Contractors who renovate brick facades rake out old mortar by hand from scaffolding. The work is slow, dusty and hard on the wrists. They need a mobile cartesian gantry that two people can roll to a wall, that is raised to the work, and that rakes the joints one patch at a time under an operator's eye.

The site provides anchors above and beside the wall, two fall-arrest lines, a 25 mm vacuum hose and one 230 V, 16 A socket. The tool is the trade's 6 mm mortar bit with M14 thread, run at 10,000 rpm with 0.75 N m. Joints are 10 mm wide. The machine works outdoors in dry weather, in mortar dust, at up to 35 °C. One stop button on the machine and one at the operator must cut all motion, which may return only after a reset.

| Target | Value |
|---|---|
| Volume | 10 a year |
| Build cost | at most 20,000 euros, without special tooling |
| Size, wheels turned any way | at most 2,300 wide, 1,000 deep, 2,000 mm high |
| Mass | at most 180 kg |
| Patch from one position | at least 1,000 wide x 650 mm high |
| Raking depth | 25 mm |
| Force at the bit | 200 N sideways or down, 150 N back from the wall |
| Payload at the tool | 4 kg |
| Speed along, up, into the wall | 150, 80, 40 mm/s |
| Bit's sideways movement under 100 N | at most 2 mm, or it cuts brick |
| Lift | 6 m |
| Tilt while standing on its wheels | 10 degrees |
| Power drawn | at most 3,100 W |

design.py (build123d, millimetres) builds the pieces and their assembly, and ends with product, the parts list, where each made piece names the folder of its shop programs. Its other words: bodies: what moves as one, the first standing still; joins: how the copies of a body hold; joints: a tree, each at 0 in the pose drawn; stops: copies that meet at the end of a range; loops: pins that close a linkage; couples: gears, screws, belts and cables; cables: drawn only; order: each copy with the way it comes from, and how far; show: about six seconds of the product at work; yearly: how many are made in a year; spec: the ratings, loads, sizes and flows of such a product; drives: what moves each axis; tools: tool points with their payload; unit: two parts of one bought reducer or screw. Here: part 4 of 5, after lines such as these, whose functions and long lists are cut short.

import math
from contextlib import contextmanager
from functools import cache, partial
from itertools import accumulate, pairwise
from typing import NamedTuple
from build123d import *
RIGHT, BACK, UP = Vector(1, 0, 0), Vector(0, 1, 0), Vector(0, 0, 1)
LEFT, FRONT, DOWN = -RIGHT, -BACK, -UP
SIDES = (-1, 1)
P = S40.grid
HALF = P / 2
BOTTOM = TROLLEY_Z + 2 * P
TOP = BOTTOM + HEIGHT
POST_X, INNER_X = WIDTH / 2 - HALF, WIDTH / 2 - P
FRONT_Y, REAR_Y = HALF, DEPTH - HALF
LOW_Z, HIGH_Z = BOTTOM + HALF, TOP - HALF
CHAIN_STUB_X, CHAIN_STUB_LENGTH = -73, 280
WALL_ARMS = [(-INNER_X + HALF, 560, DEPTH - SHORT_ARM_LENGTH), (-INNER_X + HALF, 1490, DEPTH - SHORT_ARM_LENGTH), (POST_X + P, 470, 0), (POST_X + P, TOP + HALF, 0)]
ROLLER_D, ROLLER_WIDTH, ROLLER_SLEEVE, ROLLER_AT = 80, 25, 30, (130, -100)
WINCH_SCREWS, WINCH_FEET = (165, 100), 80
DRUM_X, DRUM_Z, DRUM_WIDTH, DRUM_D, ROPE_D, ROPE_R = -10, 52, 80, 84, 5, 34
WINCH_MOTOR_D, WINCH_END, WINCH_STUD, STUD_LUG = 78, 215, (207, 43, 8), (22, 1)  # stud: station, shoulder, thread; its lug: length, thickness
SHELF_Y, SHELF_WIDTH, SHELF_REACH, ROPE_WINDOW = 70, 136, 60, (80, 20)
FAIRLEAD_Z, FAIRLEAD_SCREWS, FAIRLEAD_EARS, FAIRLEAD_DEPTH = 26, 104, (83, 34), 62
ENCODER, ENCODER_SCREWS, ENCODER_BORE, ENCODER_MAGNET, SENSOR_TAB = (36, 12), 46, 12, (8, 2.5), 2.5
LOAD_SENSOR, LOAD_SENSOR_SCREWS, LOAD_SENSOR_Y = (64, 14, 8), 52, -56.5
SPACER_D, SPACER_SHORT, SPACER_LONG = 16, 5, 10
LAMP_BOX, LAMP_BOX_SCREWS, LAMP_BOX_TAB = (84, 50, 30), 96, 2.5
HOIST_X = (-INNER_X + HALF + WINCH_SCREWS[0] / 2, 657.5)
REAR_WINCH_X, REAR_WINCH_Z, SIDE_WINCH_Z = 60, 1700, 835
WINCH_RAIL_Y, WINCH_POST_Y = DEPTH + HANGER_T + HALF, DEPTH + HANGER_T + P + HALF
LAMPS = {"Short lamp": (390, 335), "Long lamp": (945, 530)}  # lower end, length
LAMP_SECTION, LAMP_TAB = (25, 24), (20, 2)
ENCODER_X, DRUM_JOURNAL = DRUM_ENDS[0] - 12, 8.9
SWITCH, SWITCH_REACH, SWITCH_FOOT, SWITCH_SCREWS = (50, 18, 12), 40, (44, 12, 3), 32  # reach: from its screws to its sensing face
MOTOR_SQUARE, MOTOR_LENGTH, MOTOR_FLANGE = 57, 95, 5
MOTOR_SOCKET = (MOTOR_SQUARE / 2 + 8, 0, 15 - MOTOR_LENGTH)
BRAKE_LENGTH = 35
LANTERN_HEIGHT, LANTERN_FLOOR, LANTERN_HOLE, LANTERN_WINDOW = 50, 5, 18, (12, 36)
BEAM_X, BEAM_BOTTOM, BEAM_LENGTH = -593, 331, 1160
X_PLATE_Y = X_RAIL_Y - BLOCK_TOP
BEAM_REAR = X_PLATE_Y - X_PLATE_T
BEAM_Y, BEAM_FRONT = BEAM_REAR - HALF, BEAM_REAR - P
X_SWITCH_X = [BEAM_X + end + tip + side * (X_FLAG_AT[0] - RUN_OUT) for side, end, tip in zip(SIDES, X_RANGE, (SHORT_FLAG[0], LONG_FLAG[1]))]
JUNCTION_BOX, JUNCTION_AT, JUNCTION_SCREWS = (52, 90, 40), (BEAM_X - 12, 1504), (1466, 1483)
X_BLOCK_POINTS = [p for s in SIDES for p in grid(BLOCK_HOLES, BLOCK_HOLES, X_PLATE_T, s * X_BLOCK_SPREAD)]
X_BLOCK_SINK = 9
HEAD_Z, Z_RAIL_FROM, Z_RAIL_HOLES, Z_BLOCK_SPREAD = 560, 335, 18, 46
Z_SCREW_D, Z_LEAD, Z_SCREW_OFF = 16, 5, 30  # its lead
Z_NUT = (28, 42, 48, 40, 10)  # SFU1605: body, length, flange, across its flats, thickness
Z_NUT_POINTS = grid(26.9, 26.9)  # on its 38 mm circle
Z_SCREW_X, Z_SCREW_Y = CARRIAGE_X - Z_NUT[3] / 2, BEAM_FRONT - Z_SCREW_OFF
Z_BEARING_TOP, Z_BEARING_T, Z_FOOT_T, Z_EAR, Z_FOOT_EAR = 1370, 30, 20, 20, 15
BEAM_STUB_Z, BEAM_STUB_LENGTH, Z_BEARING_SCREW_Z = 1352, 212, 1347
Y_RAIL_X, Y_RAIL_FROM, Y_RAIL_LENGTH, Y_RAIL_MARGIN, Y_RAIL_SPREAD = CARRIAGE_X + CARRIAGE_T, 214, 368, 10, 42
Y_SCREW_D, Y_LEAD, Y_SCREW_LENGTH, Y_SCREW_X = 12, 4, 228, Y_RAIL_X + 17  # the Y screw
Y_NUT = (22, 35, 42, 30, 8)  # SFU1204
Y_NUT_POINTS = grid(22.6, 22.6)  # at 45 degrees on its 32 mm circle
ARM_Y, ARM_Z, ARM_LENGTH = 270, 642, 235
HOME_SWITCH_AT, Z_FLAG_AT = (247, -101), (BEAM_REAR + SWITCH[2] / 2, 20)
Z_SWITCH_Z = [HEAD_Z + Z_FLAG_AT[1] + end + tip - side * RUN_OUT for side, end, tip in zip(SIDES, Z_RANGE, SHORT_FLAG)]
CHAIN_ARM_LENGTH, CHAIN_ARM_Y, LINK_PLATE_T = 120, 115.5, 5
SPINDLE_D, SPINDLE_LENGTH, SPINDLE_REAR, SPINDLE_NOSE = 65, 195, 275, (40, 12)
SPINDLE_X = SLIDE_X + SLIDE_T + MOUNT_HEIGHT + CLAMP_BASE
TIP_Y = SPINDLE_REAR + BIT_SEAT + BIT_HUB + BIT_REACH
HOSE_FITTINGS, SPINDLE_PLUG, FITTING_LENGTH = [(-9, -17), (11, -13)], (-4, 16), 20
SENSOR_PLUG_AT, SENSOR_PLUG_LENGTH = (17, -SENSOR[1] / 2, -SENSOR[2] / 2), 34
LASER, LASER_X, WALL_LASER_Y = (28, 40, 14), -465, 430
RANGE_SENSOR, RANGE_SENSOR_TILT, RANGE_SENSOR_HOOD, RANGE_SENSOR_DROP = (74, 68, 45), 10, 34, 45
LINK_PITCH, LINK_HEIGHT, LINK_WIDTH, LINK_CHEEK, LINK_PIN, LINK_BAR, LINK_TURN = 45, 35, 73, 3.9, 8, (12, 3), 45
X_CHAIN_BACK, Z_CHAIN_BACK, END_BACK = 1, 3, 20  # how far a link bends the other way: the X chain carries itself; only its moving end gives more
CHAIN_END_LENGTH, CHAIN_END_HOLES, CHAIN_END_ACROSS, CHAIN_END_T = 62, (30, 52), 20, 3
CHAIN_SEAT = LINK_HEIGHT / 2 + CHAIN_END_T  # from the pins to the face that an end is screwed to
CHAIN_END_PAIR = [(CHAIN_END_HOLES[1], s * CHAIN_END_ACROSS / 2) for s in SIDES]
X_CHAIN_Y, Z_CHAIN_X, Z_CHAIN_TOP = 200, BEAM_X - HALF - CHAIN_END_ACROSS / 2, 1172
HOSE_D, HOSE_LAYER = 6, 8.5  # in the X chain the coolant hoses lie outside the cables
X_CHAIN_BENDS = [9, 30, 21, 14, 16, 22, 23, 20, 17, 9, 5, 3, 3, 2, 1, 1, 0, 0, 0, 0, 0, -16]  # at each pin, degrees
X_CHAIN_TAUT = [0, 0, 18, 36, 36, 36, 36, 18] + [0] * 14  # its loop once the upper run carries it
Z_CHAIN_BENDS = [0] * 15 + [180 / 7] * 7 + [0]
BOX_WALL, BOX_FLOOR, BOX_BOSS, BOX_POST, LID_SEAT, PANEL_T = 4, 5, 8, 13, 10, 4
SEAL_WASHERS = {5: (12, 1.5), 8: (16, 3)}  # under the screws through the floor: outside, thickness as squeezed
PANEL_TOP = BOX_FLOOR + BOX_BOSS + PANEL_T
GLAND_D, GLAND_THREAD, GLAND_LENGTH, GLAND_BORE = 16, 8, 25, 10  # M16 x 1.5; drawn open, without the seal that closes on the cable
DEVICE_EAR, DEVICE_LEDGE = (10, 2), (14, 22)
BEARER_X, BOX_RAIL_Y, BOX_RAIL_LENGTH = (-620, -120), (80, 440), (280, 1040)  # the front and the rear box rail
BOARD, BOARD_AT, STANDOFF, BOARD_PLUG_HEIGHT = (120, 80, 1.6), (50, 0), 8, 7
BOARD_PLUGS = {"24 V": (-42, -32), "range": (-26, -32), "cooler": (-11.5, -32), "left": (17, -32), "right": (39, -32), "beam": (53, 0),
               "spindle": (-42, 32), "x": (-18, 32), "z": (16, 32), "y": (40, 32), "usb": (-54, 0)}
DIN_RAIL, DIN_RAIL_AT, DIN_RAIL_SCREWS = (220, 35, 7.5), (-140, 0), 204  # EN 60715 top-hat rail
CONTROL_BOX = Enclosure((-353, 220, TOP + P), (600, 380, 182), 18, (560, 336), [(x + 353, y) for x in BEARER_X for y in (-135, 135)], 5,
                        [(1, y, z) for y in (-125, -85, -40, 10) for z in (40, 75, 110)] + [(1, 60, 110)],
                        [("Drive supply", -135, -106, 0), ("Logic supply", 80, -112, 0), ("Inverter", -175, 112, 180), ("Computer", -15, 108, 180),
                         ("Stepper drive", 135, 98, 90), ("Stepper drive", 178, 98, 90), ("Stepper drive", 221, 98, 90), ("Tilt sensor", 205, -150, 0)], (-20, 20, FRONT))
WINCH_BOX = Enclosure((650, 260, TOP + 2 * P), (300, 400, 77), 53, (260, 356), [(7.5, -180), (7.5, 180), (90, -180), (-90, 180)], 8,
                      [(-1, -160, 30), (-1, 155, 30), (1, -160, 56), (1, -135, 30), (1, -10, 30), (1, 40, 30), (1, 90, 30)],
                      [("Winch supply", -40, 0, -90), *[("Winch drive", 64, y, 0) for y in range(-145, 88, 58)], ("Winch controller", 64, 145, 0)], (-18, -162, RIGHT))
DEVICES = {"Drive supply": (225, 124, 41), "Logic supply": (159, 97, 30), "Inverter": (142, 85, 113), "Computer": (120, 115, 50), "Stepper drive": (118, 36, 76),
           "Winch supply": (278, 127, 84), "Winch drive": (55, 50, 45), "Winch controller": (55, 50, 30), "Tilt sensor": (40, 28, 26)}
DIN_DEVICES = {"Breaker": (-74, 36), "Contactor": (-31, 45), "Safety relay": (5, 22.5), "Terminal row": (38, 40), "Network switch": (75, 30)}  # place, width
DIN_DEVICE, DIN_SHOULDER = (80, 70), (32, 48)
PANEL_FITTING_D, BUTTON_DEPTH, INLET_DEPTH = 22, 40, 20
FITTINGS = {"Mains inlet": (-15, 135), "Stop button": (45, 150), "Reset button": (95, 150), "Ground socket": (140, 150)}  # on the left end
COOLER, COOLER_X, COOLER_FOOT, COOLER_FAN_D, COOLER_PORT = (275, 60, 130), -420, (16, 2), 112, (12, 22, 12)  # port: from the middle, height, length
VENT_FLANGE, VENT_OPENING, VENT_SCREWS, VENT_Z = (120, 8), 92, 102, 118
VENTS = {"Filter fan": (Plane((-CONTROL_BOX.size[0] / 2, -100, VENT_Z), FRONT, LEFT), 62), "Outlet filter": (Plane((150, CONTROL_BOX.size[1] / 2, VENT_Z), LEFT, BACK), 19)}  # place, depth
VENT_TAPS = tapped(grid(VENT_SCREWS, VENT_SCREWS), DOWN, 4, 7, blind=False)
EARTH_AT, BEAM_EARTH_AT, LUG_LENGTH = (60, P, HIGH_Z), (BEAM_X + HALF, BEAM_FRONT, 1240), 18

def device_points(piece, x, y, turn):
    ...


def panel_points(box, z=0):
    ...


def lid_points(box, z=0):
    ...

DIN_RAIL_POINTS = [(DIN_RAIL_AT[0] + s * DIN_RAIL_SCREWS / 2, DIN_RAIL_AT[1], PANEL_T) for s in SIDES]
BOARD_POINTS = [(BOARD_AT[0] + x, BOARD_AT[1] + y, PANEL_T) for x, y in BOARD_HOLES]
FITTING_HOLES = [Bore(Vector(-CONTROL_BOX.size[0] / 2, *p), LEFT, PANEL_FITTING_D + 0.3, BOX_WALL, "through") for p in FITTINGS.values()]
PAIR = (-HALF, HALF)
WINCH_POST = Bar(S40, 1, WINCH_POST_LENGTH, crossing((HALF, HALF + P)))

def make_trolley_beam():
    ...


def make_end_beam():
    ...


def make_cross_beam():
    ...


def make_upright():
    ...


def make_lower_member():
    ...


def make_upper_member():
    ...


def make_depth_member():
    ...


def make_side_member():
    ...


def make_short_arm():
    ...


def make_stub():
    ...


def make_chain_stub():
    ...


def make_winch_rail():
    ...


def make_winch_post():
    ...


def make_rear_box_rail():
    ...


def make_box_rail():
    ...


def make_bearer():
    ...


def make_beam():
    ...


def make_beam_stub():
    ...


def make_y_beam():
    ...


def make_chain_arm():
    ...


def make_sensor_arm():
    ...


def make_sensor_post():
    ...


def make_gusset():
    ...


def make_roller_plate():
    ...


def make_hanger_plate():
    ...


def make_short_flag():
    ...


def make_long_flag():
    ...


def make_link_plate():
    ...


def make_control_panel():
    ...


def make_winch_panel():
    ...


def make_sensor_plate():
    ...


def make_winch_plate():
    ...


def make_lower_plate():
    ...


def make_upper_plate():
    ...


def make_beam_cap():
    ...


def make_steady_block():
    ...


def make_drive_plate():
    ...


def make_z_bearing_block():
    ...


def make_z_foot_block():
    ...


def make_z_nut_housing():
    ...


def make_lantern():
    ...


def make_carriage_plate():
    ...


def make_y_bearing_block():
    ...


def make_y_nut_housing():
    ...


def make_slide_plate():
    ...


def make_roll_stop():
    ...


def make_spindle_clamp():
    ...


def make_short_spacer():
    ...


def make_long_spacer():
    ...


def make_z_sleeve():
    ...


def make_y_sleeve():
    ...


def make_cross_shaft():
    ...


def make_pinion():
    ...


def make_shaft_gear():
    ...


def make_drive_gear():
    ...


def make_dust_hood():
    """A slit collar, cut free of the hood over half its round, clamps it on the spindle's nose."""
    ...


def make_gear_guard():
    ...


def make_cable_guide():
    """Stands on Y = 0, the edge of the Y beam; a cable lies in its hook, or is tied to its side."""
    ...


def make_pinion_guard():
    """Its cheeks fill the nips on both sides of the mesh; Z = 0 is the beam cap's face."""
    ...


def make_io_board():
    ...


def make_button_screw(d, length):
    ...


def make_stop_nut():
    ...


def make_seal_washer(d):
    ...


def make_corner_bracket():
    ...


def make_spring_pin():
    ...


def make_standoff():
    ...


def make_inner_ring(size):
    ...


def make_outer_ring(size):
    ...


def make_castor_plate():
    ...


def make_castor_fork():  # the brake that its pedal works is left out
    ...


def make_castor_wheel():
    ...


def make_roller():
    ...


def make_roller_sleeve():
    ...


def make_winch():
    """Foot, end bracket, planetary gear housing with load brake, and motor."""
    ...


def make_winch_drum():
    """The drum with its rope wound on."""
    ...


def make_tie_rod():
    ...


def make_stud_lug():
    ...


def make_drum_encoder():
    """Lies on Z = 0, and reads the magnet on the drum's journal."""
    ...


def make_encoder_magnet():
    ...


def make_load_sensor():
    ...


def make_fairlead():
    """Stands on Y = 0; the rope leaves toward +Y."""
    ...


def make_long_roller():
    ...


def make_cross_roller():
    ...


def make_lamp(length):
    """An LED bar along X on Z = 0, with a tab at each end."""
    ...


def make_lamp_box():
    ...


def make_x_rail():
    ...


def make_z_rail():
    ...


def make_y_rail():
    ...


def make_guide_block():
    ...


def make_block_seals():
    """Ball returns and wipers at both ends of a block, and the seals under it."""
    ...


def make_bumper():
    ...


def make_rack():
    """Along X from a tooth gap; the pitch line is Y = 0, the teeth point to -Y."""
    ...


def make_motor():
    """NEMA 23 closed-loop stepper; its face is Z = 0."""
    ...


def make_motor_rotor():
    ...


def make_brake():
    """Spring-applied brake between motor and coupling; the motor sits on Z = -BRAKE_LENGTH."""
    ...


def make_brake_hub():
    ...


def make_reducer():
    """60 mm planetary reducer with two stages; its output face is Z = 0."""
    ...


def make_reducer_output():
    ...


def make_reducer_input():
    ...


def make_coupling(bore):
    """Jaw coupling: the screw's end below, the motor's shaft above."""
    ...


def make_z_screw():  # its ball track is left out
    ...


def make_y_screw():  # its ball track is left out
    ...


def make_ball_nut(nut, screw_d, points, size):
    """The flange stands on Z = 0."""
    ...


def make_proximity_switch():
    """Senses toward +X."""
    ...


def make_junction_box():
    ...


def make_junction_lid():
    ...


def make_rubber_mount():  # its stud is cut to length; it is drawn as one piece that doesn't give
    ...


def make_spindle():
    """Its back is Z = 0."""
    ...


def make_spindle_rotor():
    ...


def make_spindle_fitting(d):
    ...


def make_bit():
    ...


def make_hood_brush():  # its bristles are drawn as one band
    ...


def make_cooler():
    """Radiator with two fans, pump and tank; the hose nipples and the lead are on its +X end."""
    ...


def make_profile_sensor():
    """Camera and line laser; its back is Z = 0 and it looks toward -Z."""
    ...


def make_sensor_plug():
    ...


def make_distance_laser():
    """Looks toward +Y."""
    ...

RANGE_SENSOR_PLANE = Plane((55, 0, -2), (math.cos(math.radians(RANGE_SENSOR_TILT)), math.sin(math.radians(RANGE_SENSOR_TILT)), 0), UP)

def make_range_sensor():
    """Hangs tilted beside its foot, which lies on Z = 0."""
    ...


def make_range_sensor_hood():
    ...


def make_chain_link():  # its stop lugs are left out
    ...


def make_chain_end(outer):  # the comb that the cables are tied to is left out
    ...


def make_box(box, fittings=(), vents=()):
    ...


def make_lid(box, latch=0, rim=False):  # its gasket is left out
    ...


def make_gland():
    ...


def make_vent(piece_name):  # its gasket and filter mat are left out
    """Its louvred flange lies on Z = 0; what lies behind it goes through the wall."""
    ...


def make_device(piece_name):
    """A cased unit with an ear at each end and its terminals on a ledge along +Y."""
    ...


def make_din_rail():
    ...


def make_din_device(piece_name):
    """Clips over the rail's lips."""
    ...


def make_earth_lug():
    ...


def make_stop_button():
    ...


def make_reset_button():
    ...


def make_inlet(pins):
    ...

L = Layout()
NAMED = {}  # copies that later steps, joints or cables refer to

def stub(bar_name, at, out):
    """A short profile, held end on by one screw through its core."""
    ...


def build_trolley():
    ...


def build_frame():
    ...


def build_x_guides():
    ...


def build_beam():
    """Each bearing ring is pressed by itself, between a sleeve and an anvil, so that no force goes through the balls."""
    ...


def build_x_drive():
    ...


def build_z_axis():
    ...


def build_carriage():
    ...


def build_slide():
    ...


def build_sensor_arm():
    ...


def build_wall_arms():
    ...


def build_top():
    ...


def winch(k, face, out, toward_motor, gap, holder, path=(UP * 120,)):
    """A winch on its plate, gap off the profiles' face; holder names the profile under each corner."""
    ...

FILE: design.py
def build_winches():
    half_x, half_y = WINCH_SCREWS[0] / 2, WINCH_SCREWS[1] / 2
    member = NAMED["upper", FRONT_Y]
    for k, x in enumerate(HOIST_X, 1):
        posts = {side: stub(member, (x + side * half_x, FRONT_Y, TOP), UP) for side in SIDES}
        winch(k, (x, 0, HIGH_Z + half_y), FRONT, RIGHT, SPACER_LONG, lambda p: member if p[1] < 0 else posts[math.copysign(1, p[0])])
    for side in SIDES:
        x = REAR_WINCH_X + side * half_x
        posts[side] = L.bar("Winch post", WINCH_POST, (x, WINCH_POST_Y, TOP - P), UP, RIGHT, BACK * 50)
        L.to_slot(NAMED["winch rail"], [(x, WINCH_POST_Y - HALF, TOP + dz) for dz in PAIR], BACK, P)
    winch(3, (REAR_WINCH_X, WINCH_POST_Y - HALF, REAR_WINCH_Z), FRONT, RIGHT, SPACER_SHORT, lambda p: posts[math.copysign(1, p[0])], (UP * 30, BACK * 200))
    for k, side in zip((4, 5), SIDES):
        upright = NAMED["upright", side, FRONT_Y]
        arms = {end: stub(upright, (side * INNER_X, FRONT_Y, SIDE_WINCH_Z + end * side * half_x), LEFT * side) for end in SIDES}
        winch(k, (side * (POST_X - half_y), P, SIDE_WINCH_Z), BACK, UP * side, SPACER_SHORT, lambda p: upright if p[1] > 0 else arms[math.copysign(1, p[0])])
        with L.within((side * (POST_X - half_y), P + SPACER_SHORT, SIDE_WINCH_Z), FRONT, UP):
            L.put("Lamp box", way=UP * 60)
            L.screws("Button", 4, 6, [(s * LAMP_BOX_SCREWS / 2, 0, 0) for s in SIDES], UP, LAMP_BOX_TAB)
        for piece, (z, length) in LAMPS.items():
            L.put(piece, (side * INNER_X, FRONT_Y, z), LEFT * side, UP, LEFT * side * 150)
            L.to_slot(upright, [(side * INNER_X, FRONT_Y, z + s) for s in (LAMP_TAB[0] / 2, length - LAMP_TAB[0] / 2)], LEFT * side, LAMP_TAB[1], 5, path=[LEFT * side * 150])


def through_wall(piece, points, out, d, travel):
    """From outside, with a nut behind the wall."""
    L.step([L.place(piece, p, out) for p in points], out * travel)
    L.step([L.place(f"Wall nut M{d}", Vector(p) - out * BOX_WALL, -out) for p in points], out * -travel)


def foot(box, bar_name, at, below=0):
    """A sealed screw through the floor, and through what lies below it."""
    L.put(f"Seal washer M{box.screw}", (*at, BOX_FLOOR), way=UP * 200)
    L.to_slot(bar_name, [(*at, -below)], UP, below + BOX_FLOOR + SEAL_WASHERS[box.screw][1], box.screw)


def vent(piece):
    plane, depth = VENTS[piece]
    with L.within(plane.origin, plane.z_dir, plane.x_dir):
        L.put(piece, way=UP * (depth + 10))
        L.screws("Button", 4, 10, [hole.at for hole in VENT_TAPS], DOWN, BOX_WALL)

def fit_out(box, name):
    """Panel, glands and devices, in the enclosure's coordinates."""
    L.put(f"{name} panel", (0, 0, PANEL_TOP - PANEL_T), way=UP * 200)
    L.screws("Button", 5, 12, panel_points(box, PANEL_TOP), UP)
    L.put("Earth lug", (*box.earth[:2], PANEL_TOP), UP, box.earth[2], UP * 200)
    L.screws("Button", 5, 10, [(*box.earth[:2], PANEL_TOP)], UP, 1)
    for end in sorted({end for end, _, _ in box.glands}):
        through_wall("Gland", [(end * box.size[0] / 2, y, z) for e, y, z in box.glands if e == end], RIGHT * end, GLAND_D, 20)
    for piece, x, y, angle in box.devices:
        L.put(piece, (x, y, PANEL_TOP), x=RIGHT.rotate(Axis.Z, angle), way=UP * 200)
    L.screws("Button", 4, 6, [(x, y, PANEL_TOP) for device in box.devices for x, y, _ in device_points(*device)], UP, DEVICE_EAR[1])


def close_lid(box, name):
    L.put(f"{name} lid", (0, 0, box.size[2]), way=UP * 40)
    L.screws("Cap", 5, 20, lid_points(box, box.size[2]), UP, LID_SEAT)


def build_enclosures():
    with L.within(CONTROL_BOX.at):
        L.put("Control box", way=UP * 100)
        for x, y in CONTROL_BOX.feet:
            foot(CONTROL_BOX, NAMED["bearer", x + CONTROL_BOX.at[0]], (x, y))
        vent("Outlet filter")
        fit_out(CONTROL_BOX, "Control")
        with L.aside("DIN rail with devices", UP * 200):
            rail = L.put("DIN rail", (*DIN_RAIL_AT, PANEL_TOP))
            for piece, (x, _) in DIN_DEVICES.items():
                L.joins.append([L.put(piece, (DIN_RAIL_AT[0] + x, DIN_RAIL_AT[1], PANEL_TOP), way=RIGHT * 220), rail, "clamp"])
        L.screws("Button", 4, 6, [(x, y, PANEL_TOP) for x, y, _ in DIN_RAIL_POINTS], UP, 1)
        L.step([L.place("Standoff", (x, y, PANEL_TOP)) for x, y, _ in BOARD_POINTS], UP * 20)
        L.put("IO board", (*BOARD_AT, PANEL_TOP + STANDOFF), way=UP * 200)
        L.screws("Cap", 3, 6, [(x, y, PANEL_TOP + STANDOFF) for x, y, _ in BOARD_POINTS], UP, BOARD[2])
        vent("Filter fan")
        for piece, hole in zip(FITTINGS, FITTING_HOLES):
            through_wall(piece, [hole.at], LEFT, PANEL_FITTING_D, BUTTON_DEPTH + 2)
        close_lid(CONTROL_BOX, "Control")
    with L.within(WINCH_BOX.at):
        L.put("Winch box", way=UP * 100)
        for at in WINCH_BOX.feet[:2]:
            foot(WINCH_BOX, NAMED["bearer", HOIST_X[1]], at, P)
        for at, y in zip(WINCH_BOX.feet[2:], BOX_RAIL_Y):
            foot(WINCH_BOX, NAMED["box rail", y], at)
        fit_out(WINCH_BOX, "Winch")
        close_lid(WINCH_BOX, "Winch")


class Chain:
    """A cable chain in the XY plane of plane, from its fixed pin at the origin along X; it bends toward -Y."""

    def __init__(self, name, plane, end, bends, taut, bodies, closing, solved):
        self.plane, self.end, self.patterns, self.closing, self.solved = plane, plane.to_local_coords(end), (bends, taut), closing, solved
        self.bodies = [bodies[0], *[f"{name} link {k}" for k in range(1, len(bends))], bodies[1]]
        self.bends = self.hang(0)

    def pins(self, bends):
        steps = [Vector(LINK_PITCH, 0).rotate(Axis.Z, -heading) for heading in accumulate(bends[:-1])]
        return [Vector(), *accumulate(steps)]

    def hang(self, travel):
        """The bend at each pin with the moving end travel further on: the loop rolls by half of it, and settles onto the end pin."""
        (whole, part), tight = divmod(travel / LINK_PITCH / 2, 1), min(1, abs(travel) / (15 * LINK_PITCH))
        shape = {k: (1 - tight) * slack + tight * taut for k, (slack, taut) in enumerate(zip(*self.patterns))}
        droop = shape.pop(len(shape) - 1)  # it stays at the moving end
        bends = [(1 - part) * shape.get(k - whole, 0) + part * shape.get(k - whole - 1, 0) for k in range(len(shape) + 1)]
        bends[-1] += droop
        give, goal = [abs(bend) for bend in bends], self.end + RIGHT * travel
        for _ in range(12):
            pins = self.pins(bends)
            levers = [Vector(math.radians(pins[-1].Y - p.Y), math.radians(p.X - pins[-1].X), 1) for p in pins]
            rows = [sum((lever * (w * lever.dot(axis)) for w, lever in zip(give, levers)), Vector()) for axis in (RIGHT, BACK, UP)]
            miss = goal - pins[-1] + UP * (180 - sum(bends))
            pull = Vector(*[miss.dot(rows[k - 2].cross(rows[k - 1])) for k in range(3)]) / rows[0].dot(rows[1].cross(rows[2]))
            bends = [bend + w * lever.dot(pull) for bend, w, lever in zip(bends, give, levers)]
        return bends

    def links(self):
        """Each link's body, first pin and heading."""
        return list(zip(self.bodies[1:-1], self.pins(self.bends), [RIGHT.rotate(Axis.Z, -heading) for heading in accumulate(self.bends)]))

    def hinges(self):
        """Each pin but the closing one, with the body that it hangs on and the link that it carries."""
        from_fixed = [(k, self.bodies[k], self.bodies[k + 1]) for k in range(self.closing)]
        return from_fixed + [(k, self.bodies[k + 1], self.bodies[k]) for k in range(len(self.bends) - 1, self.closing, -1)]

    def pose(self, travel):
        bends = self.hang(travel)
        return {link: round(bends[k] - self.bends[k], 3) for k, _, link in self.hinges() if k not in self.solved}

    def lane(self, offset, layer=0):
        """A cable's way through the chain, offset along the pins and by layer toward the outside of the loop."""
        ends = [(self.bodies[0], LEFT * CHAIN_END_LENGTH, RIGHT), (self.bodies[-1], self.end + LEFT * CHAIN_END_LENGTH, LEFT)]
        middles = [(body, pin + heading * (LINK_PITCH / 2), heading) for body, pin, heading in self.links()]
        return [[body, self.plane.from_local_coords(at + UP * offset + UP.cross(way) * layer), self.plane.from_local_coords(way) - self.plane.origin]
                for body, at, way in (ends[0], *middles, ends[1])]

    def build(self, fixed_bar, fixed_out, fixed_holes, moving_bar, back, end_back):
        with L.within(self.plane.origin, self.plane.z_dir, self.plane.x_dir):
            with L.within(z=fixed_out, x=LEFT, body=self.bodies[0]):
                L.put("Chain end with pins", way=UP * 40)
                L.to_slot(fixed_bar, [(*p, -CHAIN_SEAT) for p in fixed_holes], UP, CHAIN_END_T, 5)
            with L.within(self.end, BACK, LEFT, self.bodies[-1]):
                L.put("Chain end with bores", way=UP * 40)
                L.to_slot(moving_bar, [(*p, -CHAIN_SEAT) for p in CHAIN_END_PAIR], UP, CHAIN_END_T, 5)
            for body, pin, heading in self.links():
                L.step([L.place("Chain link", pin, UP.cross(heading), heading, body)], in_place="threaded")  # the links snap together
            for k, parent, link in self.hinges():
                ends = (-end_back if k == len(self.bends) - 1 else -back, LINK_TURN)
                L.hinge(link, parent, self.pins(self.bends)[k], DOWN if k < self.closing else UP, range=[round(end - self.bends[k], 1) for end in ends], limp=True)

    def loop(self):
        return {"between": self.bodies[self.closing:self.closing + 2], "at": self.plane.from_local_coords(self.pins(self.bends)[self.closing]), "axis": self.plane.z_dir}


X_CHAIN_FROM = Vector(CHAIN_STUB_X + CHAIN_END_HOLES[1], X_CHAIN_Y, TOP - P + CHAIN_SEAT)
X_CHAIN_TO = Vector(BEAM_X - HALF + CHAIN_END_HOLES[1], X_CHAIN_Y, BEAM_STUB_Z + HALF + CHAIN_SEAT)
X_CHAIN = Chain("x chain", Plane(X_CHAIN_FROM, RIGHT, FRONT), X_CHAIN_TO, X_CHAIN_BENDS, X_CHAIN_TAUT, ("frame", "beam"), 2, (8, 21))
Z_CHAIN_FROM = Vector(Z_CHAIN_X, BEAM_FRONT - CHAIN_SEAT, Z_CHAIN_TOP)
Z_CHAIN_TO = Vector(Z_CHAIN_X, CHAIN_ARM_Y + HALF + CHAIN_SEAT, HEAD_Z + HALF - CHAIN_END_HOLES[1])
Z_CHAIN = Chain("z chain", Plane(Z_CHAIN_FROM, DOWN, RIGHT), Z_CHAIN_TO, Z_CHAIN_BENDS, Z_CHAIN_BENDS, ("beam", "carriage"), 2, (13, 18))

build_trolley()
build_frame()
build_wall_arms()
build_x_guides()
with L.within(body="beam"):
    with L.aside("Beam with cross shaft", FRONT * 110, UP * 1400):
        build_beam()
    for z, x in ((LOW_Z, RIGHT), (HIGH_Z, LEFT)):
        with L.within((BEAM_X, X_PLATE_Y, z), FRONT, x):
            L.screws("Cap", 4, 16, X_BLOCK_POINTS, UP, -X_BLOCK_SINK, [UP * 130])
    build_z_axis()
    build_x_drive()
with L.within(body="carriage"):
    build_carriage()
    with L.within(body="slide"):
        build_slide()
    build_sensor_arm()
build_top()
X_CHAIN.build(NAMED["chain stub"], BACK, CHAIN_END_PAIR, NAMED["beam stub"], X_CHAIN_BACK, END_BACK)
Z_CHAIN.build(NAMED["beam"], FRONT, [(x, -CHAIN_END_ACROSS / 2) for x in CHAIN_END_HOLES], NAMED["chain arm"], Z_CHAIN_BACK, Z_CHAIN_BACK)
build_winches()
build_enclosures()


# ================================================================ cables
# Rails   230 V 16 A: inlet > breaker > terminal row > logic supply; breaker > contactor > drive supply, inverter and, by the terminal row, winch supply
#         48 V 12.5 A: drive supply > three stepper drives          24 V 6.2 A: logic supply > computer, switch, fan, safety relay > board
#         24 V 62 A: winch supply > five fused winch drives and the winch controller; at their limits all five draw 33 A, for some 5% of the time
# Axes    X, Z and Y motor, 4 A, each with its encoder: its own 7 A drive, one 7 mm hybrid cable; step and direction from the board,
#         which reads the three drives' alarm contacts in series
#         Z brake, 0.33 A: switched on the board, through the beam's signal cable and the junction box
#         spindle, 4 A: inverter, 9 mm screened cable with earth and the thermistor's pair
#         cooler, 0.6 A: one lead to the board, which lets the spindle run only while the flow switch is closed; two hoses through both chains
# Winches each has a drive that starts it softly, sets its speed and limits its current (WINCH_AMPS), and one round 8 mm cable with two 2.5 mm2 cores
#         and the pairs of encoder and load sensor. The controller keeps the hoists in step by the encoders and the tilt sensor, holds the side
#         ropes at 300 N, and stops all five on overload, slack rope, the taught top height or a silent network
# Sensors profile sensor: green network cable with power from the switch; range sensor: its own lead to the board; tilt sensor: USB to the computer
#         Z and Y switches and the head's laser: junction box; X switches, wall laser and lamps: the two field boxes, one lead each to the board
# Earth   inlet > terminal row > lug on the control panel; > lug on the frame > X chain > lug on the beam;
#         > third core of the winch box's mains cable > winch supply > lug on the winch panel
# Stop    the button on the box and the one on the operator's pendant (ground socket) lie in series in both channels of the safety relay, which drops
#         the contactor and the board's 24 V: drives, spindle and winches lose power and the brakes close. Power comes back only on a reset,
#         at the box or on the pendant. The ground socket also carries the network
JACKETS = {"black": "black plastic", "grey": "#8d9092 plastic", "dark": "#3b3d42 plastic", "green": "#2f8a4b plastic", "white": "white plastic",
           "blue": "#1c2a66 plastic", "brown": "#6b4228 plastic", "red": "red plastic", "earth": "#a9b42c plastic", "rope": "zinc steel"}
CABLES = []


def run(body, *corners, reach=45):
    """A way round corners on one body; each bend starts reach before its corner, or halfway there."""
    legs, points = list(pairwise(Vector(corner) for corner in corners)), []
    for k, (start, end) in enumerate(legs):
        way, length = (end - start).normalized(), (end - start).length
        first, last = k == 0, k == len(legs) - 1
        lead = min(reach, length if first or last else length / 2)
        stations = sorted({0 if first else lead, length if last else length - lead})
        points += [[body, start + way * s, way] for s in (stations if stations[-1] - stations[0] > 1 else stations[:1])]
    return points


def cable(d, jacket, *ways):
    points = [point for way in ways for point in way]
    CABLES.append({"d": d, "finish": JACKETS[jacket], "through": points[:1] + [b for a, b in pairwise(points) if (a[1] - b[1]).length > 1]})


def terminal(box, k, along):
    """On the ledge of an enclosure's device."""
    piece, x, y, angle = box.devices[k]
    return Vector(box.at) + Vector(x, y, PANEL_TOP) + Vector(along, (DEVICES[piece][1] - DEVICE_LEDGE[0]) / 2, DEVICE_LEDGE[1]).rotate(Axis.Z, angle)


def rail_terminal(piece, side, along=0):
    return Vector(CONTROL_BOX.at) + Vector(DIN_RAIL_AT[0] + DIN_DEVICES[piece][0] + along, DIN_RAIL_AT[1] + side * DIN_SHOULDER[0], PANEL_TOP + DIN_SHOULDER[1])


def panel_earth(box, source):
    """From a terminal to the lug on the enclosure's panel."""
    x, y, way = box.earth
    lug = Vector(box.at) + Vector(x, y, PANEL_TOP + 2.5) + way * LUG_LENGTH
    turning, level = lug + way * 14, box.at[2] + 112
    cable(3, "earth", run("frame", source, over(source, level), over(turning, level), turning, lug, reach=14))


def board_plug(name):
    return Vector(CONTROL_BOX.at) + Vector(*BOARD_AT, PANEL_TOP + STANDOFF + BOARD[2] + BOARD_PLUG_HEIGHT) + Vector(BOARD_PLUGS[name])


def over(point, level):
    return Vector(point.X, point.Y, level)


def on(way, *corners, reach=45):
    """Continues way on the body where it ends."""
    return way + run(way[-1][0], way[-1][1], *corners, reach=reach)


def ahead(way, length):
    return way[-1][1] + way[-1][2] * length


def leaving(box, gland, source, level, rise, beside=Vector()):
    """From a terminal up to level, across the devices, down to a gland and through it."""
    end, y, z = box.glands[gland]
    wall, out, level = Vector(box.at) + Vector(end * box.size[0] / 2, y, z) + beside, RIGHT * end, box.at[2] + level
    inside = wall - out * rise
    return run("frame", source, over(source, level), over(inside, level), inside, wall - out * GLAND_THREAD, reach=35) + [["frame", wall + out * GLAND_LENGTH, out]]


def from_control(row, tier, source):
    """Rows of glands count from the front, tiers from below."""
    return leaving(CONTROL_BOX, 3 * row + tier, source, (130, 150, 174)[tier], (105, 75, 42)[tier])


def wire_control_box():
    box, at = CONTROL_BOX, Vector(CONTROL_BOX.at)
    supply, logic, inverter, computer, *drives, tilt = [partial(terminal, box, k) for k in range(len(box.devices))]
    breaker, contactor, relay, row, switch = [partial(rail_terminal, piece) for piece in DIN_DEVICES]
    jumpers = [(5, "brown", breaker(1, 8), contactor(1, 14)), (6, "brown", breaker(1, -8), row(1, -12)), (5, "grey", row(-1, -12), logic(-45)),
               (6, "grey", contactor(-1, -14), supply(20)), (6, "grey", contactor(-1, 0), inverter(50)), (3, "blue", relay(1, -6), contactor(1, -14)),
               (4, "red", relay(-1, -6), board_plug("24 V")), (4, "red", logic(15), computer(-45)), (4, "red", logic(-15), switch(-1, 8)), (4, "red", logic(-30), relay(-1, 6)),
               (4, "black", computer(20), board_plug("usb")), (5, "green", computer(-10), switch(1, 8)), (4, "grey", board_plug("spindle"), inverter(-55))]
    for k, (axis, drive) in enumerate(zip("xzy", drives)):
        jumpers += [(5, "red", supply(60 + 15 * k), drive(20)), (4, "grey", board_plug(axis), drive(-5))]
    jumpers += [(4, "black", tilt(0), computer(45)), (6, "brown", contactor(-1, 14), row(1, 0))]
    for k, (d, jacket, start, end) in enumerate(jumpers):
        level = at.Z + 120 + 10 * (k % 6)
        cable(d, jacket, run("frame", start, over(start, level), over(end, level), end))
    fan, fan_depth = VENTS["Filter fan"]
    inlet, stop, reset, ground = FITTINGS.values()
    for d, jacket, (y, z), depth, end in ((6, "grey", inlet, INLET_DEPTH, breaker(-1, 10)), (4, "earth", (inlet[0], inlet[1] + 6), INLET_DEPTH, row(-1, 0)),
                                          (4, "blue", stop, BUTTON_DEPTH, relay(1, 6)), (3, "blue", reset, BUTTON_DEPTH, relay(1, 0)),
                                          (4, "blue", (ground[0] - 4, ground[1]), INLET_DEPTH, relay(-1, 0)), (5, "green", (ground[0] + 4, ground[1]), INLET_DEPTH, switch(1, 0)),
                                          (3, "red", (fan.origin.Y + 35, VENT_Z + 35), fan_depth, logic(0)), (3, "black", (fan.origin.Y + 28, VENT_Z + 41), fan_depth, logic(7))):
        start = at + Vector(depth - box.size[0] / 2, y, z)
        cable(d, jacket, run("frame", start, start + RIGHT * 30, over(end, start.Z), end))
    panel_earth(box, row(-1, 6))
    return {"x": drives[0](-40), "z": drives[1](-40), "y": drives[2](-40), "spindle": inverter(-20), "sensor": switch(-1, -8), "winch net": switch(1, -8),
            "winch mains": row(1, 12), "earth": row(-1, 12), "signals": board_plug("beam")}


def to_beam(way, loop, lane, return_y):
    """On in a loop, back over the chain stub and through the X chain."""
    y, z = X_CHAIN_Y - lane, X_CHAIN_FROM.Z
    start = X_CHAIN_FROM.X - CHAIN_END_LENGTH
    back, bend = start - abs(return_y - y) / 2 - 2, ahead(way, loop)
    return on(way, bend, (bend.X, return_y, TOP + 25), (CHAIN_STUB_X + 30, return_y, z), (back, return_y, z), (back, y, z), (start, y, z), reach=90) + X_CHAIN.lane(lane)


def down_beam(way, lane, *corners):
    """On from the end of way, round corners and through the Z chain."""
    through = Z_CHAIN.lane(lane)
    return way + run("beam", way[-1][1], *corners, through[0][1] + UP * 25, through[0][1], reach=90) + through


def socket(motor_copy):
    plane = L.places["Motor"][int(motor_copy.split("-")[1]) - 1]
    return plane.from_local_coords(MOTOR_SOCKET), plane.x_dir


def to_spindle(way, d, fitting, behind):
    """On from the Z chain in a loop that gives the Y travel its slack."""
    end = Vector(SPINDLE_X + fitting[0], SPINDLE_REAR - FITTING_LENGTH, HEAD_Z - fitting[1])
    loop, r = end + FRONT * 170, 4 * d
    way = on(way, ahead(way, 48), (-540, 180 + behind, 640), (end.X - 8, 185 + behind, 632), (end.X, loop.Y + r, end.Z + 2 * r + 4))
    return way + run("slide", loop + UP * r, loop, end, reach=r)


def wire_axes(sources):
    """The wide loops lie in the front lanes of the X chain, where they pass in front of the range sensor."""
    way, (at, out) = to_beam(from_control(0, 0, sources["x"]), 65, -2.5, 298), socket(NAMED["x motor"][0])
    cable(7, "black", on(way, ahead(way, 45), (-728, 195, 1470), (-640, 195, 1490), (-645, 300, 1475), (-665, 420, 1400), at + out * 60, at, reach=45))
    way, (at, out) = to_beam(from_control(1, 1, sources["z"]), 100, -12, 289), socket(NAMED["z motor"][0])
    cable(7, "black", on(way, ahead(way, 25), (-646, 270, 1425), (-570, 295, 1450), (-470, 295, 1410), at + out * 45, at, reach=60))
    way, (at, out) = to_beam(from_control(3, 2, sources["y"]), 115, 15.5, 104), socket(NAMED["y motor"][0])
    way = down_beam(way, 9, ahead(way, 58), (-681, 185, 1315), (-650, 290, 1300))
    cable(7, "black", on(way, ahead(way, 50), (at.X, 135, 650), at + out * 55, at))
    way = to_beam(from_control(1, 2, sources["spindle"]), 170, 24, 112)
    cable(9, "dark", to_spindle(down_beam(way, -21, ahead(way, 100), (-723, 176, 1305), (-680, 290, 1295)), 9, SPINDLE_PLUG, 0))
    way = to_beam(from_control(2, 2, sources["sensor"]), 150, 8.8, 97)
    way = down_beam(way, 0, ahead(way, 70), (-693, 191, 1312), (-662, 290, 1298))
    tip = L.places["Sensor plug"][0].from_local_coords((0, 0, SENSOR_PLUG_LENGTH))
    cable(6, "green", on(way, ahead(way, 35), (-530, 130, 670), (-410, 130, 640), (-345, 170, 590), (-352, 180, 392), tip + DOWN * 52, tip, reach=80))


def lay_hoses():
    """Flow and return: from the cooler, under the control box and through both chains to the spindle."""
    across, up, nipple = COOLER_PORT
    for side, x_lane, z_lane, fitting in zip(SIDES, (13, 6), (-13, -6.5), HOSE_FITTINGS):
        start, through = Vector(COOLER_X + COOLER[0] / 2 + nipple, WINCH_RAIL_Y + side * across, TOP + P + up), X_CHAIN.lane(x_lane, HOSE_LAYER)
        x, entry = -95 + 4 * side, through[0][1]
        way = run("frame", start, (x, start.Y, start.Z), (x, 470, TOP + 24), (x, 335, TOP + 24), (x, 290, entry.Z), (x - 22, 245, entry.Z), (x - 22, entry.Y, entry.Z), entry, reach=30) + through
        way = down_beam(way, z_lane, ahead(way, 36), (-659, entry.Y, 1322), (-652, 290, 1308 + 4 * side))
        cable(HOSE_D, "black", to_spindle(way, HOSE_D, fitting, 16 + 4 * side))
    way, end = leaving(CONTROL_BOX, 12, board_plug("cooler"), 174, 42), Vector(COOLER_X + COOLER[0] / 2, WINCH_RAIL_Y, TOP + P + COOLER[2] / 2)
    cable(5, "black", on(way, ahead(way, 25), (-5, 425, 1680), (-110, 430, 1665), end + RIGHT * 60, end))


def wire_junction_box(source):
    """The beam's signal cable ends on its strip; brake, switches and laser start there."""
    def strip(x):
        top = Vector(JUNCTION_AT[0] + x, BEAM_FRONT - JUNCTION_BOX[2] / 2, JUNCTION_AT[1] + 5)
        return top, top + DOWN * 85

    way = to_beam(from_control(0, 1, source), 115, -22, 281)
    cable(7, "black", on(way, ahead(way, 25), (-646, 290, 1405), *strip(-15)[::-1], reach=30))
    brake = Vector(Z_SCREW_X + MOTOR_SQUARE / 2, Z_SCREW_Y, Z_BEARING_TOP + LANTERN_HEIGHT + BRAKE_LENGTH / 2)
    cable(4, "black", run("beam", *strip(16), (-590, 300, 1424), (-490, 300, 1424), brake + RIGHT * 28, brake, reach=20))
    for z, x in zip(Z_SWITCH_Z, (-8, -3)):
        end = Vector(BEAM_X + HALF + SWITCH_REACH - SWITCH[0], BEAM_REAR + 5, z)
        side = BEAM_X - P - 4
        cable(3, "black", run("beam", *strip(x), (side, 352, 1400), (side, BEAM_Y + x + 5, 1360), (side, BEAM_Y + x + 5, z), (side, end.Y, z), end, reach=12))
    home = Vector(Y_RAIL_X + SWITCH[2] / 2, HOME_SWITCH_AT[0] - SWITCH[1] / 2, HEAD_Z + HOME_SWITCH_AT[1] + SWITCH_REACH / 2)
    laser = Vector(LASER_X, ARM_Y - LASER[1] / 2, ARM_Z + HALF + LASER[2] / 2)
    hook = [(-565, 100, 625), (-556, 30, 605), (-517, 28, 560), (-517, 28, 503), (-517, 130, 503)]
    for x, lane, corners in ((2, 17, [*hook, home + FRONT * 40, home]), (7, 23, [(-540, 200, 655), laser + FRONT * 30, laser])):
        way = down_beam(run("beam", *strip(x)), lane, (-612 + x, 335, 1390), (-645 + x, 335, 1385), (-645 + x, 345, 1310))
        cable(4, "black", on(way, ahead(way, 40), *corners, reach=30))


def wire_frame(sources):
    """Leads that cross the top lie behind the front member, above the chain stub."""
    trunk = 86
    for side, row, tier, z in ((-1, 1, 0, 1532), (1, 3, 1, 1530)):
        box, gap = Vector(side * (POST_X - WINCH_SCREWS[1] / 2), P + SPACER_SHORT / 2, SIDE_WINCH_Z), LAMP_BOX[0] / 2
        top, bottom, front = box + Vector(-side * 16, 0, gap), box + Vector(-side * 16, 0, -gap), P + SPACER_SHORT - LAMP_BOX[2]
        across = {-1: [(-905, trunk, z), (-910, 55, 1450), (-905, 55, 1280), (-930, 55, 1170), (-915, 55, 1080), (-870, 50, 1020)],
                  1: [(820, trunk, z), (820, 110, 1478), (725, 115, 1478), (725, 120, 1522), (850, 125, 1522), (870, 48, 1440), (870, 48, 1020)]}[side]
        way = from_control(row, tier, board_plug("left" if side < 0 else "right"))
        bend = ahead(way, 70 + 18 * side)
        cable(5, "black", on(way, bend, (bend.X, trunk, z), *across, top + UP * 100, top))
        for end, (lamp_z, length) in zip(SIDES, LAMPS.values()):
            out, lamp = Vector(box.X + side * 18, front, box.Z + end * 25), Vector(side * (INNER_X - 12), FRONT_Y - LAMP_SECTION[0] / 2, lamp_z + (40 if end > 0 else length - 35))
            cable(5, "blue", run("frame", out, (out.X, -14, out.Z), (lamp.X, -14, lamp.Z), lamp, reach=20))
        switch = Vector(X_SWITCH_X[side > 0] + side * SWITCH[1] / 2, REAR_Y - SWITCH_REACH / 2, BOTTOM + P + SWITCH[2] / 2)
        cable(3, "black", run("frame", bottom, bottom + DOWN * 80, (side * 870, 48, 690), (side * 870, 48, 325), (side * 850, 440, 325), (side * 835, 450, 395),
                              switch + Vector(side * 45, 0, 25), switch + RIGHT * side * 20, switch, reach=30))
        if side < 0:
            laser = Vector(WALL_ARMS[0][0], WALL_LASER_Y - LASER[1] / 2, WALL_ARMS[0][1] - HALF - LASER[2] / 2)
            cable(3, "black", run("frame", bottom + RIGHT * 5, bottom + Vector(5, 0, -260), (-812, 300, laser.Z), laser + FRONT * 50, laser))
    gland = L.places["Range sensor"][0].location * RANGE_SENSOR_PLANE.location * Pos(-5, RANGE_SENSOR[1] / 2 + 12, -12)
    way = from_control(2, 0, board_plug("range"))
    cable(5, "grey", on(way, ahead(way, 43), (15, trunk + 7, 1526), (-810, trunk + 7, 1526), (-805, 200, 1526), gland.position + Vector(-8, 0, 45), gland.position, reach=35))
    way, lug = from_control(3, 0, sources["earth"]), Vector(EARTH_AT) + Vector(LUG_LENGTH, 2.5, 0)
    cable(5, "earth", on(way, ahead(way, 33), (20, 130, 1575), (115, 90, 1560), lug + RIGHT * 37, lug, reach=25))
    way, lug = to_beam([["frame", lug, RIGHT]], 50, 3.5, 92), Vector(BEAM_EARTH_AT) + Vector(0, -2.5, LUG_LENGTH)
    cable(4, "earth", on(way, ahead(way, 22), (-645, 200, 1315), (-600, 330, 1295), lug + UP * 28, lug))
    for corners in ([(-735, 240, 1360), (-742, 240, 1190), (-700, 240, 1100), (-652, 240, 1030), (-657, 240, 940)],
                    [(-731, 245, 1360), (-738, 245, 1190), (-700, 245, 1060), (-682, 245, 905)]):  # two cords hang from the wall arm
        cable(3, "white", run("frame", (WALL_ARMS[1][0] + HALF, corners[0][1], 1505), (-745, corners[0][1], 1505), *corners, reach=80))


def wire_winches(sources):
    box = WINCH_BOX
    supply, *drives, controller = [partial(terminal, box, k) for k in range(len(box.devices))]
    level = box.at[2] + 112
    for k, drive in enumerate(drives):
        jumpers = [(4.5, "red", supply(102 - 56 * k), drive(-20)), (4.5, "black", supply(95 - 56 * k), drive(-12)), (3, "blue", controller(-20 + 7 * k), drive(-3))]
        for d, jacket, start, end in jumpers:
            cable(d, jacket, run("frame", start, over(start, level + 6), over(end, level + 6), end, reach=20))
    feed = supply(-105), controller(14)
    cable(3, "red", run("frame", feed[0], *[over(end, level) for end in feed], feed[1], reach=20))
    panel_earth(box, supply(120))
    for d, jacket, row, tier, source, gland, end, corners in (
            (9, "grey", 0, 2, sources["winch mains"], 2, supply(132), [(10, 95, 1710), (2, 90, 1630), (25, 125, 1545), (853, 125, 1545), (855, 115, 1620), (858, 100, 1696)]),
            (6, "green", 2, 1, sources["winch net"], 3, controller(22), [(115, 180, 1675), (60, 142, 1545), (850, 142, 1545), (850, 125, 1670)])):
        arrival = [[body, at, -way] for body, at, way in reversed(leaving(box, gland, end, 118, 38))]
        cable(d, jacket, on(from_control(row, tier, source), *corners, arrival[0][1], reach=60), arrival)
    routes = {1: (0, 0, [(435, 100, 1670), (455, 86, 1550), (-470, 86, 1550), (-470, 42, 1582), (-470, -5, 1582)]),  # gland, drive, and the way to the cable's fork
              2: (4, 1, [(855, 250, 1670), (848, 250, 1582), (848, 12, 1582)]),
              3: (1, 4, [(435, 415, 1670), (410, 500, 1695), (345, 500, 1695)]),
              4: (6, 3, [(858, 350, 1670), (838, 350, 1568), (838, 86, 1568), (780, 86, 1541), (-870, 86, 1541), (-870, 150, 1400), (-885, 150, 470), (-830, 101, 470), (-830, 101, 520)]),
              5: (5, 2, [(855, 300, 1670), (848, 300, 1570), (848, 160, 1570), (875, 110, 1400), (860, 101, 1220), (835, 101, 1150)])}
    for k, (gland, drive, corners) in routes.items():
        way, on_plate = on(leaving(box, gland, drives[drive](15), 110, 38), *corners, reach=35), NAMED["winch", k].from_local_coords
        cable(8, "dark", way)
        fork, parting, past_motor = way[-1:], ahead(way, 24), [(905, -14, 1590)] * (k == 2)
        for pole in SIDES:
            tail = [on_plate((WINCH_STUD[0] + STUD_LUG[0] + along, pole * (WINCH_STUD[1] + 3), DRUM_Z)) for along in (22, 0)]
            cable(4, "dark", on(fork, parting, *past_motor, *tail, reach=25))
        along_plate = [(WINCH_END + 20, -12, 6)] * (k != 2) + [(115, -25, 6), (92, LOAD_SENSOR_Y, 12), (50, LOAD_SENSOR_Y, 6.5), (DRUM_X + LOAD_SENSOR_SCREWS / 2 - 6, LOAD_SENSOR_Y, 6.5)]
        cable(3, "black", on(fork, parting, *map(on_plate, along_plate), reach=20))
        x = ENCODER_X - ENCODER[1] / 2
        to_encoder = [(DRUM_X - LOAD_SENSOR_SCREWS / 2 + 6, LOAD_SENSOR_Y, 6.5), (x, LOAD_SENSOR_Y, 6.5), (x, -42, DRUM_Z), (x, -ENCODER[0] / 2, DRUM_Z)]
        cable(3, "black", run("frame", *map(on_plate, to_encoder), reach=15))
        rope = [(0, DRUM_Z - ROPE_R - ROPE_D), (SHELF_Y + FAIRLEAD_EARS[1], FAIRLEAD_Z)]  # it leaves the drum next to the plate, and its end lies in the fairlead
        cable(ROPE_D, "rope", run("frame", *[on_plate((DRUM_X + ROPE_D, y, z)) for y, z in rope]))


SOURCES = wire_control_box()
wire_axes(SOURCES)
lay_hoses()
wire_junction_box(SOURCES["signals"])
wire_frame(SOURCES)
wire_winches(SOURCES)


def stroke(start, end, seconds, **others):
    """Moves X and Z together in short legs, with both chains following."""
    legs = math.ceil(max(abs(end[0] - start[0]) / 2, abs(end[1] - start[1])) / LINK_PITCH)
    for leg in range(1, legs + 1):
        x, z = [a + (b - a) * leg / legs for a, b in zip(start, end)]
        turning = {joint: a + (b - a) * leg / legs for joint, (a, b) in others.items()}
        yield {"move": {"x": x, "z": z, **turning, **X_CHAIN.pose(x), **Z_CHAIN.pose(-z)}, "seconds": round(seconds / legs, 2), "steady": True}

WALL_Y = REAR_Y + ROLLER_AT[0] + ROLLER_D / 2
COURSE, PLUNGE = 66.7, WALL_Y - TIP_Y + 22
START, FAR = (4 * LINK_PITCH, 12 * LINK_PITCH), 22 * LINK_PITCH
SHOW = [{"move": {f"drum {k}": 180 for k in range(1, 6)}, "seconds": 0.5},
        *stroke((0, 0), START, 1),
        {"move": {"y": PLUNGE, "spindle": 720}, "seconds": 0.5},
        *stroke(START, (FAR, START[1]), 2, spindle=(720, 3600)),
        {"move": {"y": 60, "spindle": 3960}, "seconds": 0.3},
        *stroke((FAR, START[1]), (FAR, START[1] + COURSE), 0.3),
        {"move": {"y": PLUNGE, "spindle": 4320}, "seconds": 0.3},
        *stroke((FAR, START[1] + COURSE), (START[0], START[1] + COURSE), 2, spindle=(4320, 7200)),
        {"move": {"y": 0}, "seconds": 0.4}]


def copies(piece, shape):
    return [plane.location * shape for plane in L.places[piece]]


if __name__ == "__main__":
    assembly = Compound(children=[
        *copies("Trolley beam", make_trolley_beam()),  # Trolley beam
        *copies("End beam", make_end_beam()),  # End beam
        *copies("Cross beam", make_cross_beam()),  # Cross beam
        *copies("Castor plate", make_castor_plate()),  # Castor plate
        *copies("Castor fork", make_castor_fork()),  # Castor fork
        *copies("Castor wheel", make_castor_wheel()),  # Castor wheel
        *copies("Lower member", make_lower_member()),  # Lower member
        *copies("Corner bracket", make_corner_bracket()),  # Corner bracket
        *copies("Upright", make_upright()),  # Upright
        *copies("Upper member", make_upper_member()),  # Upper member
        *copies("Gusset", make_gusset()),  # Gusset
        *copies("Side member", make_side_member()),  # Side member
        *copies("Depth member", make_depth_member()),  # Depth member
        *copies("Short arm", make_short_arm()),  # Short arm
        *copies("Stub", make_stub()),  # Stub
        *copies("Distance laser", make_distance_laser()),  # Distance laser
        *copies("Roller plate", make_roller_plate()),  # Roller plate
        *copies("Roller sleeve", make_roller_sleeve()),  # Roller sleeve
        *copies("Roller", make_roller()),  # Roller
        *copies("Stop nut", make_stop_nut()),  # Stop nut
        *copies("Range sensor", make_range_sensor()),  # Range sensor
        *copies("Range sensor hood", make_range_sensor_hood()),  # Range sensor hood
        *copies("X rail", make_x_rail()),  # X rail
        *copies("Guide block", make_guide_block()),  # Guide block
        *copies("Block seals", make_block_seals()),  # Block seals
        *copies("Bumper", make_bumper()),  # Bumper
        *copies("Rack", make_rack()),  # Rack
        *copies("Proximity switch", make_proximity_switch()),  # Proximity switch
        *copies("Beam", make_beam()),  # Beam
        *copies("Beam cap", make_beam_cap()),  # Beam cap
        *copies("Outer ring 6002", make_outer_ring("6002")),  # Outer ring 6002
        *copies("Inner ring 6002", make_inner_ring("6002")),  # Inner ring 6002
        *copies("Pinion", make_pinion()),  # Pinion
        *copies("Pinion guard", make_pinion_guard()),  # Pinion guard
        *copies("Lower plate", make_lower_plate()),  # Lower plate
        *copies("Upper plate", make_upper_plate()),  # Upper plate
        *copies("Steady block", make_steady_block()),  # Steady block
        *copies("Drive plate", make_drive_plate()),  # Drive plate
        *copies("Shaft gear", make_shaft_gear()),  # Shaft gear
        *copies("Cross shaft", make_cross_shaft()),  # Cross shaft
        *copies("Spring pin", make_spring_pin()),  # Spring pin
        *copies("Short flag", make_short_flag()),  # Short flag
        *copies("Long flag", make_long_flag()),  # Long flag
        *copies("Z rail", make_z_rail()),  # Z rail
        *copies("Z screw", make_z_screw()),  # Z screw
        *copies("Z nut", make_ball_nut(Z_NUT, Z_SCREW_D, Z_NUT_POINTS, 5)),  # Z nut
        *copies("Z nut housing", make_z_nut_housing()),  # Z nut housing
        *copies("Z bearing block", make_z_bearing_block()),  # Z bearing block
        *copies("Outer ring 7001", make_outer_ring("7001")),  # Outer ring 7001
        *copies("Inner ring 7001", make_inner_ring("7001")),  # Inner ring 7001
        *copies("Z sleeve", make_z_sleeve()),  # Z sleeve
        *copies("Lantern", make_lantern()),  # Lantern
        *copies("Z coupling", make_coupling(10)),  # Z coupling
        *copies("Outer ring 6000", make_outer_ring("6000")),  # Outer ring 6000
        *copies("Inner ring 6000", make_inner_ring("6000")),  # Inner ring 6000
        *copies("Z foot block", make_z_foot_block()),  # Z foot block
        *copies("Beam stub", make_beam_stub()),  # Beam stub
        *copies("Brake", make_brake()),  # Brake
        *copies("Brake hub", make_brake_hub()),  # Brake hub
        *copies("Motor", make_motor()),  # Motor
        *copies("Motor rotor", make_motor_rotor()),  # Motor rotor
        *copies("Earth lug", make_earth_lug()),  # Earth lug
        *copies("Junction box", make_junction_box()),  # Junction box
        *copies("Junction lid", make_junction_lid()),  # Junction lid
        *copies("Reducer", make_reducer()),  # Reducer
        *copies("Reducer output", make_reducer_output()),  # Reducer output
        *copies("Reducer input", make_reducer_input()),  # Reducer input
        *copies("Drive gear", make_drive_gear()),  # Drive gear
        *copies("Gear guard", make_gear_guard()),  # Gear guard
        *copies("Carriage plate", make_carriage_plate()),  # Carriage plate
        *copies("Y beam", make_y_beam()),  # Y beam
        *copies("Y rail", make_y_rail()),  # Y rail
        *copies("Y screw", make_y_screw()),  # Y screw
        *copies("Y nut", make_ball_nut(Y_NUT, Y_SCREW_D, Y_NUT_POINTS, 4)),  # Y nut
        *copies("Y nut housing", make_y_nut_housing()),  # Y nut housing
        *copies("Y bearing block", make_y_bearing_block()),  # Y bearing block
        *copies("Outer ring 708", make_outer_ring("708")),  # Outer ring 708
        *copies("Inner ring 708", make_inner_ring("708")),  # Inner ring 708
        *copies("Y sleeve", make_y_sleeve()),  # Y sleeve
        *copies("Y coupling", make_coupling(6)),  # Y coupling
        *copies("Chain arm", make_chain_arm()),  # Chain arm
        *copies("Link plate", make_link_plate()),  # Link plate
        *copies("Cable guide", make_cable_guide()),  # Cable guide
        *copies("Slide plate", make_slide_plate()),  # Slide plate
        *copies("Roll stop", make_roll_stop()),  # Roll stop
        *copies("Spindle clamp", make_spindle_clamp()),  # Spindle clamp
        *copies("Rubber mount", make_rubber_mount()),  # Rubber mount
        *copies("Spindle", make_spindle()),  # Spindle
        *copies("Spindle rotor", make_spindle_rotor()),  # Spindle rotor
        *copies("Spindle plug", make_spindle_fitting(18)),  # Spindle plug
        *copies("Hose fitting", make_spindle_fitting(15)),  # Hose fitting
        *copies("Bit", make_bit()),  # Bit
        *copies("Dust hood", make_dust_hood()),  # Dust hood
        *copies("Hood brush", make_hood_brush()),  # Hood brush
        *copies("Sensor arm", make_sensor_arm()),  # Sensor arm
        *copies("Sensor post", make_sensor_post()),  # Sensor post
        *copies("Profile sensor", make_profile_sensor()),  # Profile sensor
        *copies("Sensor plug", make_sensor_plug()),  # Sensor plug
        *copies("Sensor plate", make_sensor_plate()),  # Sensor plate
        *copies("Chain stub", make_chain_stub()),  # Chain stub
        *copies("Bearer", make_bearer()),  # Bearer
        *copies("Winch rail", make_winch_rail()),  # Winch rail
        *copies("Box rail", make_box_rail()),  # Box rail
        *copies("Rear box rail", make_rear_box_rail()),  # Rear box rail
        *copies("Hanger plate", make_hanger_plate()),  # Hanger plate
        *copies("Winch post", make_winch_post()),  # Winch post
        *copies("Cooler", make_cooler()),  # Cooler
        *copies("Chain end with pins", make_chain_end(outer=False)),  # Chain end with pins
        *copies("Chain end with bores", make_chain_end(outer=True)),  # Chain end with bores
        *copies("Chain link", make_chain_link()),  # Chain link
        *copies("Short spacer", make_short_spacer()),  # Short spacer
        *copies("Long spacer", make_long_spacer()),  # Long spacer
        *copies("Winch plate", make_winch_plate()),  # Winch plate
        *copies("Fairlead", make_fairlead()),  # Fairlead
        *copies("Cross roller", make_cross_roller()),  # Cross roller
        *copies("Long roller", make_long_roller()),  # Long roller
        *copies("Winch", make_winch()),  # Winch
        *copies("Winch drum", make_winch_drum()),  # Winch drum
        *copies("Tie rod", make_tie_rod()),  # Tie rod
        *copies("Encoder magnet", make_encoder_magnet()),  # Encoder magnet
        *copies("Drum encoder", make_drum_encoder()),  # Drum encoder
        *copies("Load sensor", make_load_sensor()),  # Load sensor
        *copies("Stud lug", make_stud_lug()),  # Stud lug
        *copies("Lamp box", make_lamp_box()),  # Lamp box
        *copies("Short lamp", make_lamp(LAMPS["Short lamp"][1])),  # Short lamp
        *copies("Long lamp", make_lamp(LAMPS["Long lamp"][1])),  # Long lamp
        *copies("Control box", make_box(CONTROL_BOX, FITTING_HOLES, VENTS.values())),  # Control box
        *copies("Seal washer M5", make_seal_washer(5)),  # Seal washer M5
        *copies("Outlet filter", make_vent("Outlet filter")),  # Outlet filter
        *copies("Control panel", make_control_panel()),  # Control panel
        *copies("Gland", make_gland()),  # Gland
        *copies("Drive supply", make_device("Drive supply")),  # Drive supply
        *copies("Logic supply", make_device("Logic supply")),  # Logic supply
        *copies("Inverter", make_device("Inverter")),  # Inverter
        *copies("Computer", make_device("Computer")),  # Computer
        *copies("Stepper drive", make_device("Stepper drive")),  # Stepper drive
        *copies("Tilt sensor", make_device("Tilt sensor")),  # Tilt sensor
        *copies("DIN rail", make_din_rail()),  # DIN rail
        *copies("Breaker", make_din_device("Breaker")),  # Breaker
        *copies("Contactor", make_din_device("Contactor")),  # Contactor
        *copies("Safety relay", make_din_device("Safety relay")),  # Safety relay
        *copies("Terminal row", make_din_device("Terminal row")),  # Terminal row
        *copies("Network switch", make_din_device("Network switch")),  # Network switch
        *copies("Standoff", make_standoff()),  # Standoff
        *copies("IO board", make_io_board()),  # IO board
        *copies("Filter fan", make_vent("Filter fan")),  # Filter fan
        *copies("Stop button", make_stop_button()),  # Stop button
        *copies("Reset button", make_reset_button()),  # Reset button
        *copies("Mains inlet", make_inlet(3)),  # Mains inlet
        *copies("Ground socket", make_inlet(12)),  # Ground socket
        *copies("Control lid", make_lid(CONTROL_BOX, latch=84)),  # Control lid
        *copies("Winch box", make_box(WINCH_BOX)),  # Winch box
        *copies("Seal washer M8", make_seal_washer(8)),  # Seal washer M8
        *copies("Winch panel", make_winch_panel()),  # Winch panel
        *copies("Winch supply", make_device("Winch supply")),  # Winch supply
        *copies("Winch drive", make_device("Winch drive")),  # Winch drive
        *copies("Winch controller", make_device("Winch controller")),  # Winch controller
        *copies("Winch lid", make_lid(WINCH_BOX, rim=True)),  # Winch lid
        *copies("Button screw M4x6", make_button_screw(4, 6)),  # Button screw M4x6
        *copies("Button screw M4x10", make_button_screw(4, 10)),  # Button screw M4x10
        *copies("Button screw M5x10", make_button_screw(5, 10)),  # Button screw M5x10
        *copies("Button screw M5x12", make_button_screw(5, 12)),  # Button screw M5x12
        *copies("Button screw M5x16", make_button_screw(5, 16)),  # Button screw M5x16
        *copies("Button screw M5x30", make_button_screw(5, 30)),  # Button screw M5x30
        *copies("Button screw M5x50", make_button_screw(5, 50)),  # Button screw M5x50
        *copies("Button screw M8x12", make_button_screw(8, 12)),  # Button screw M8x12
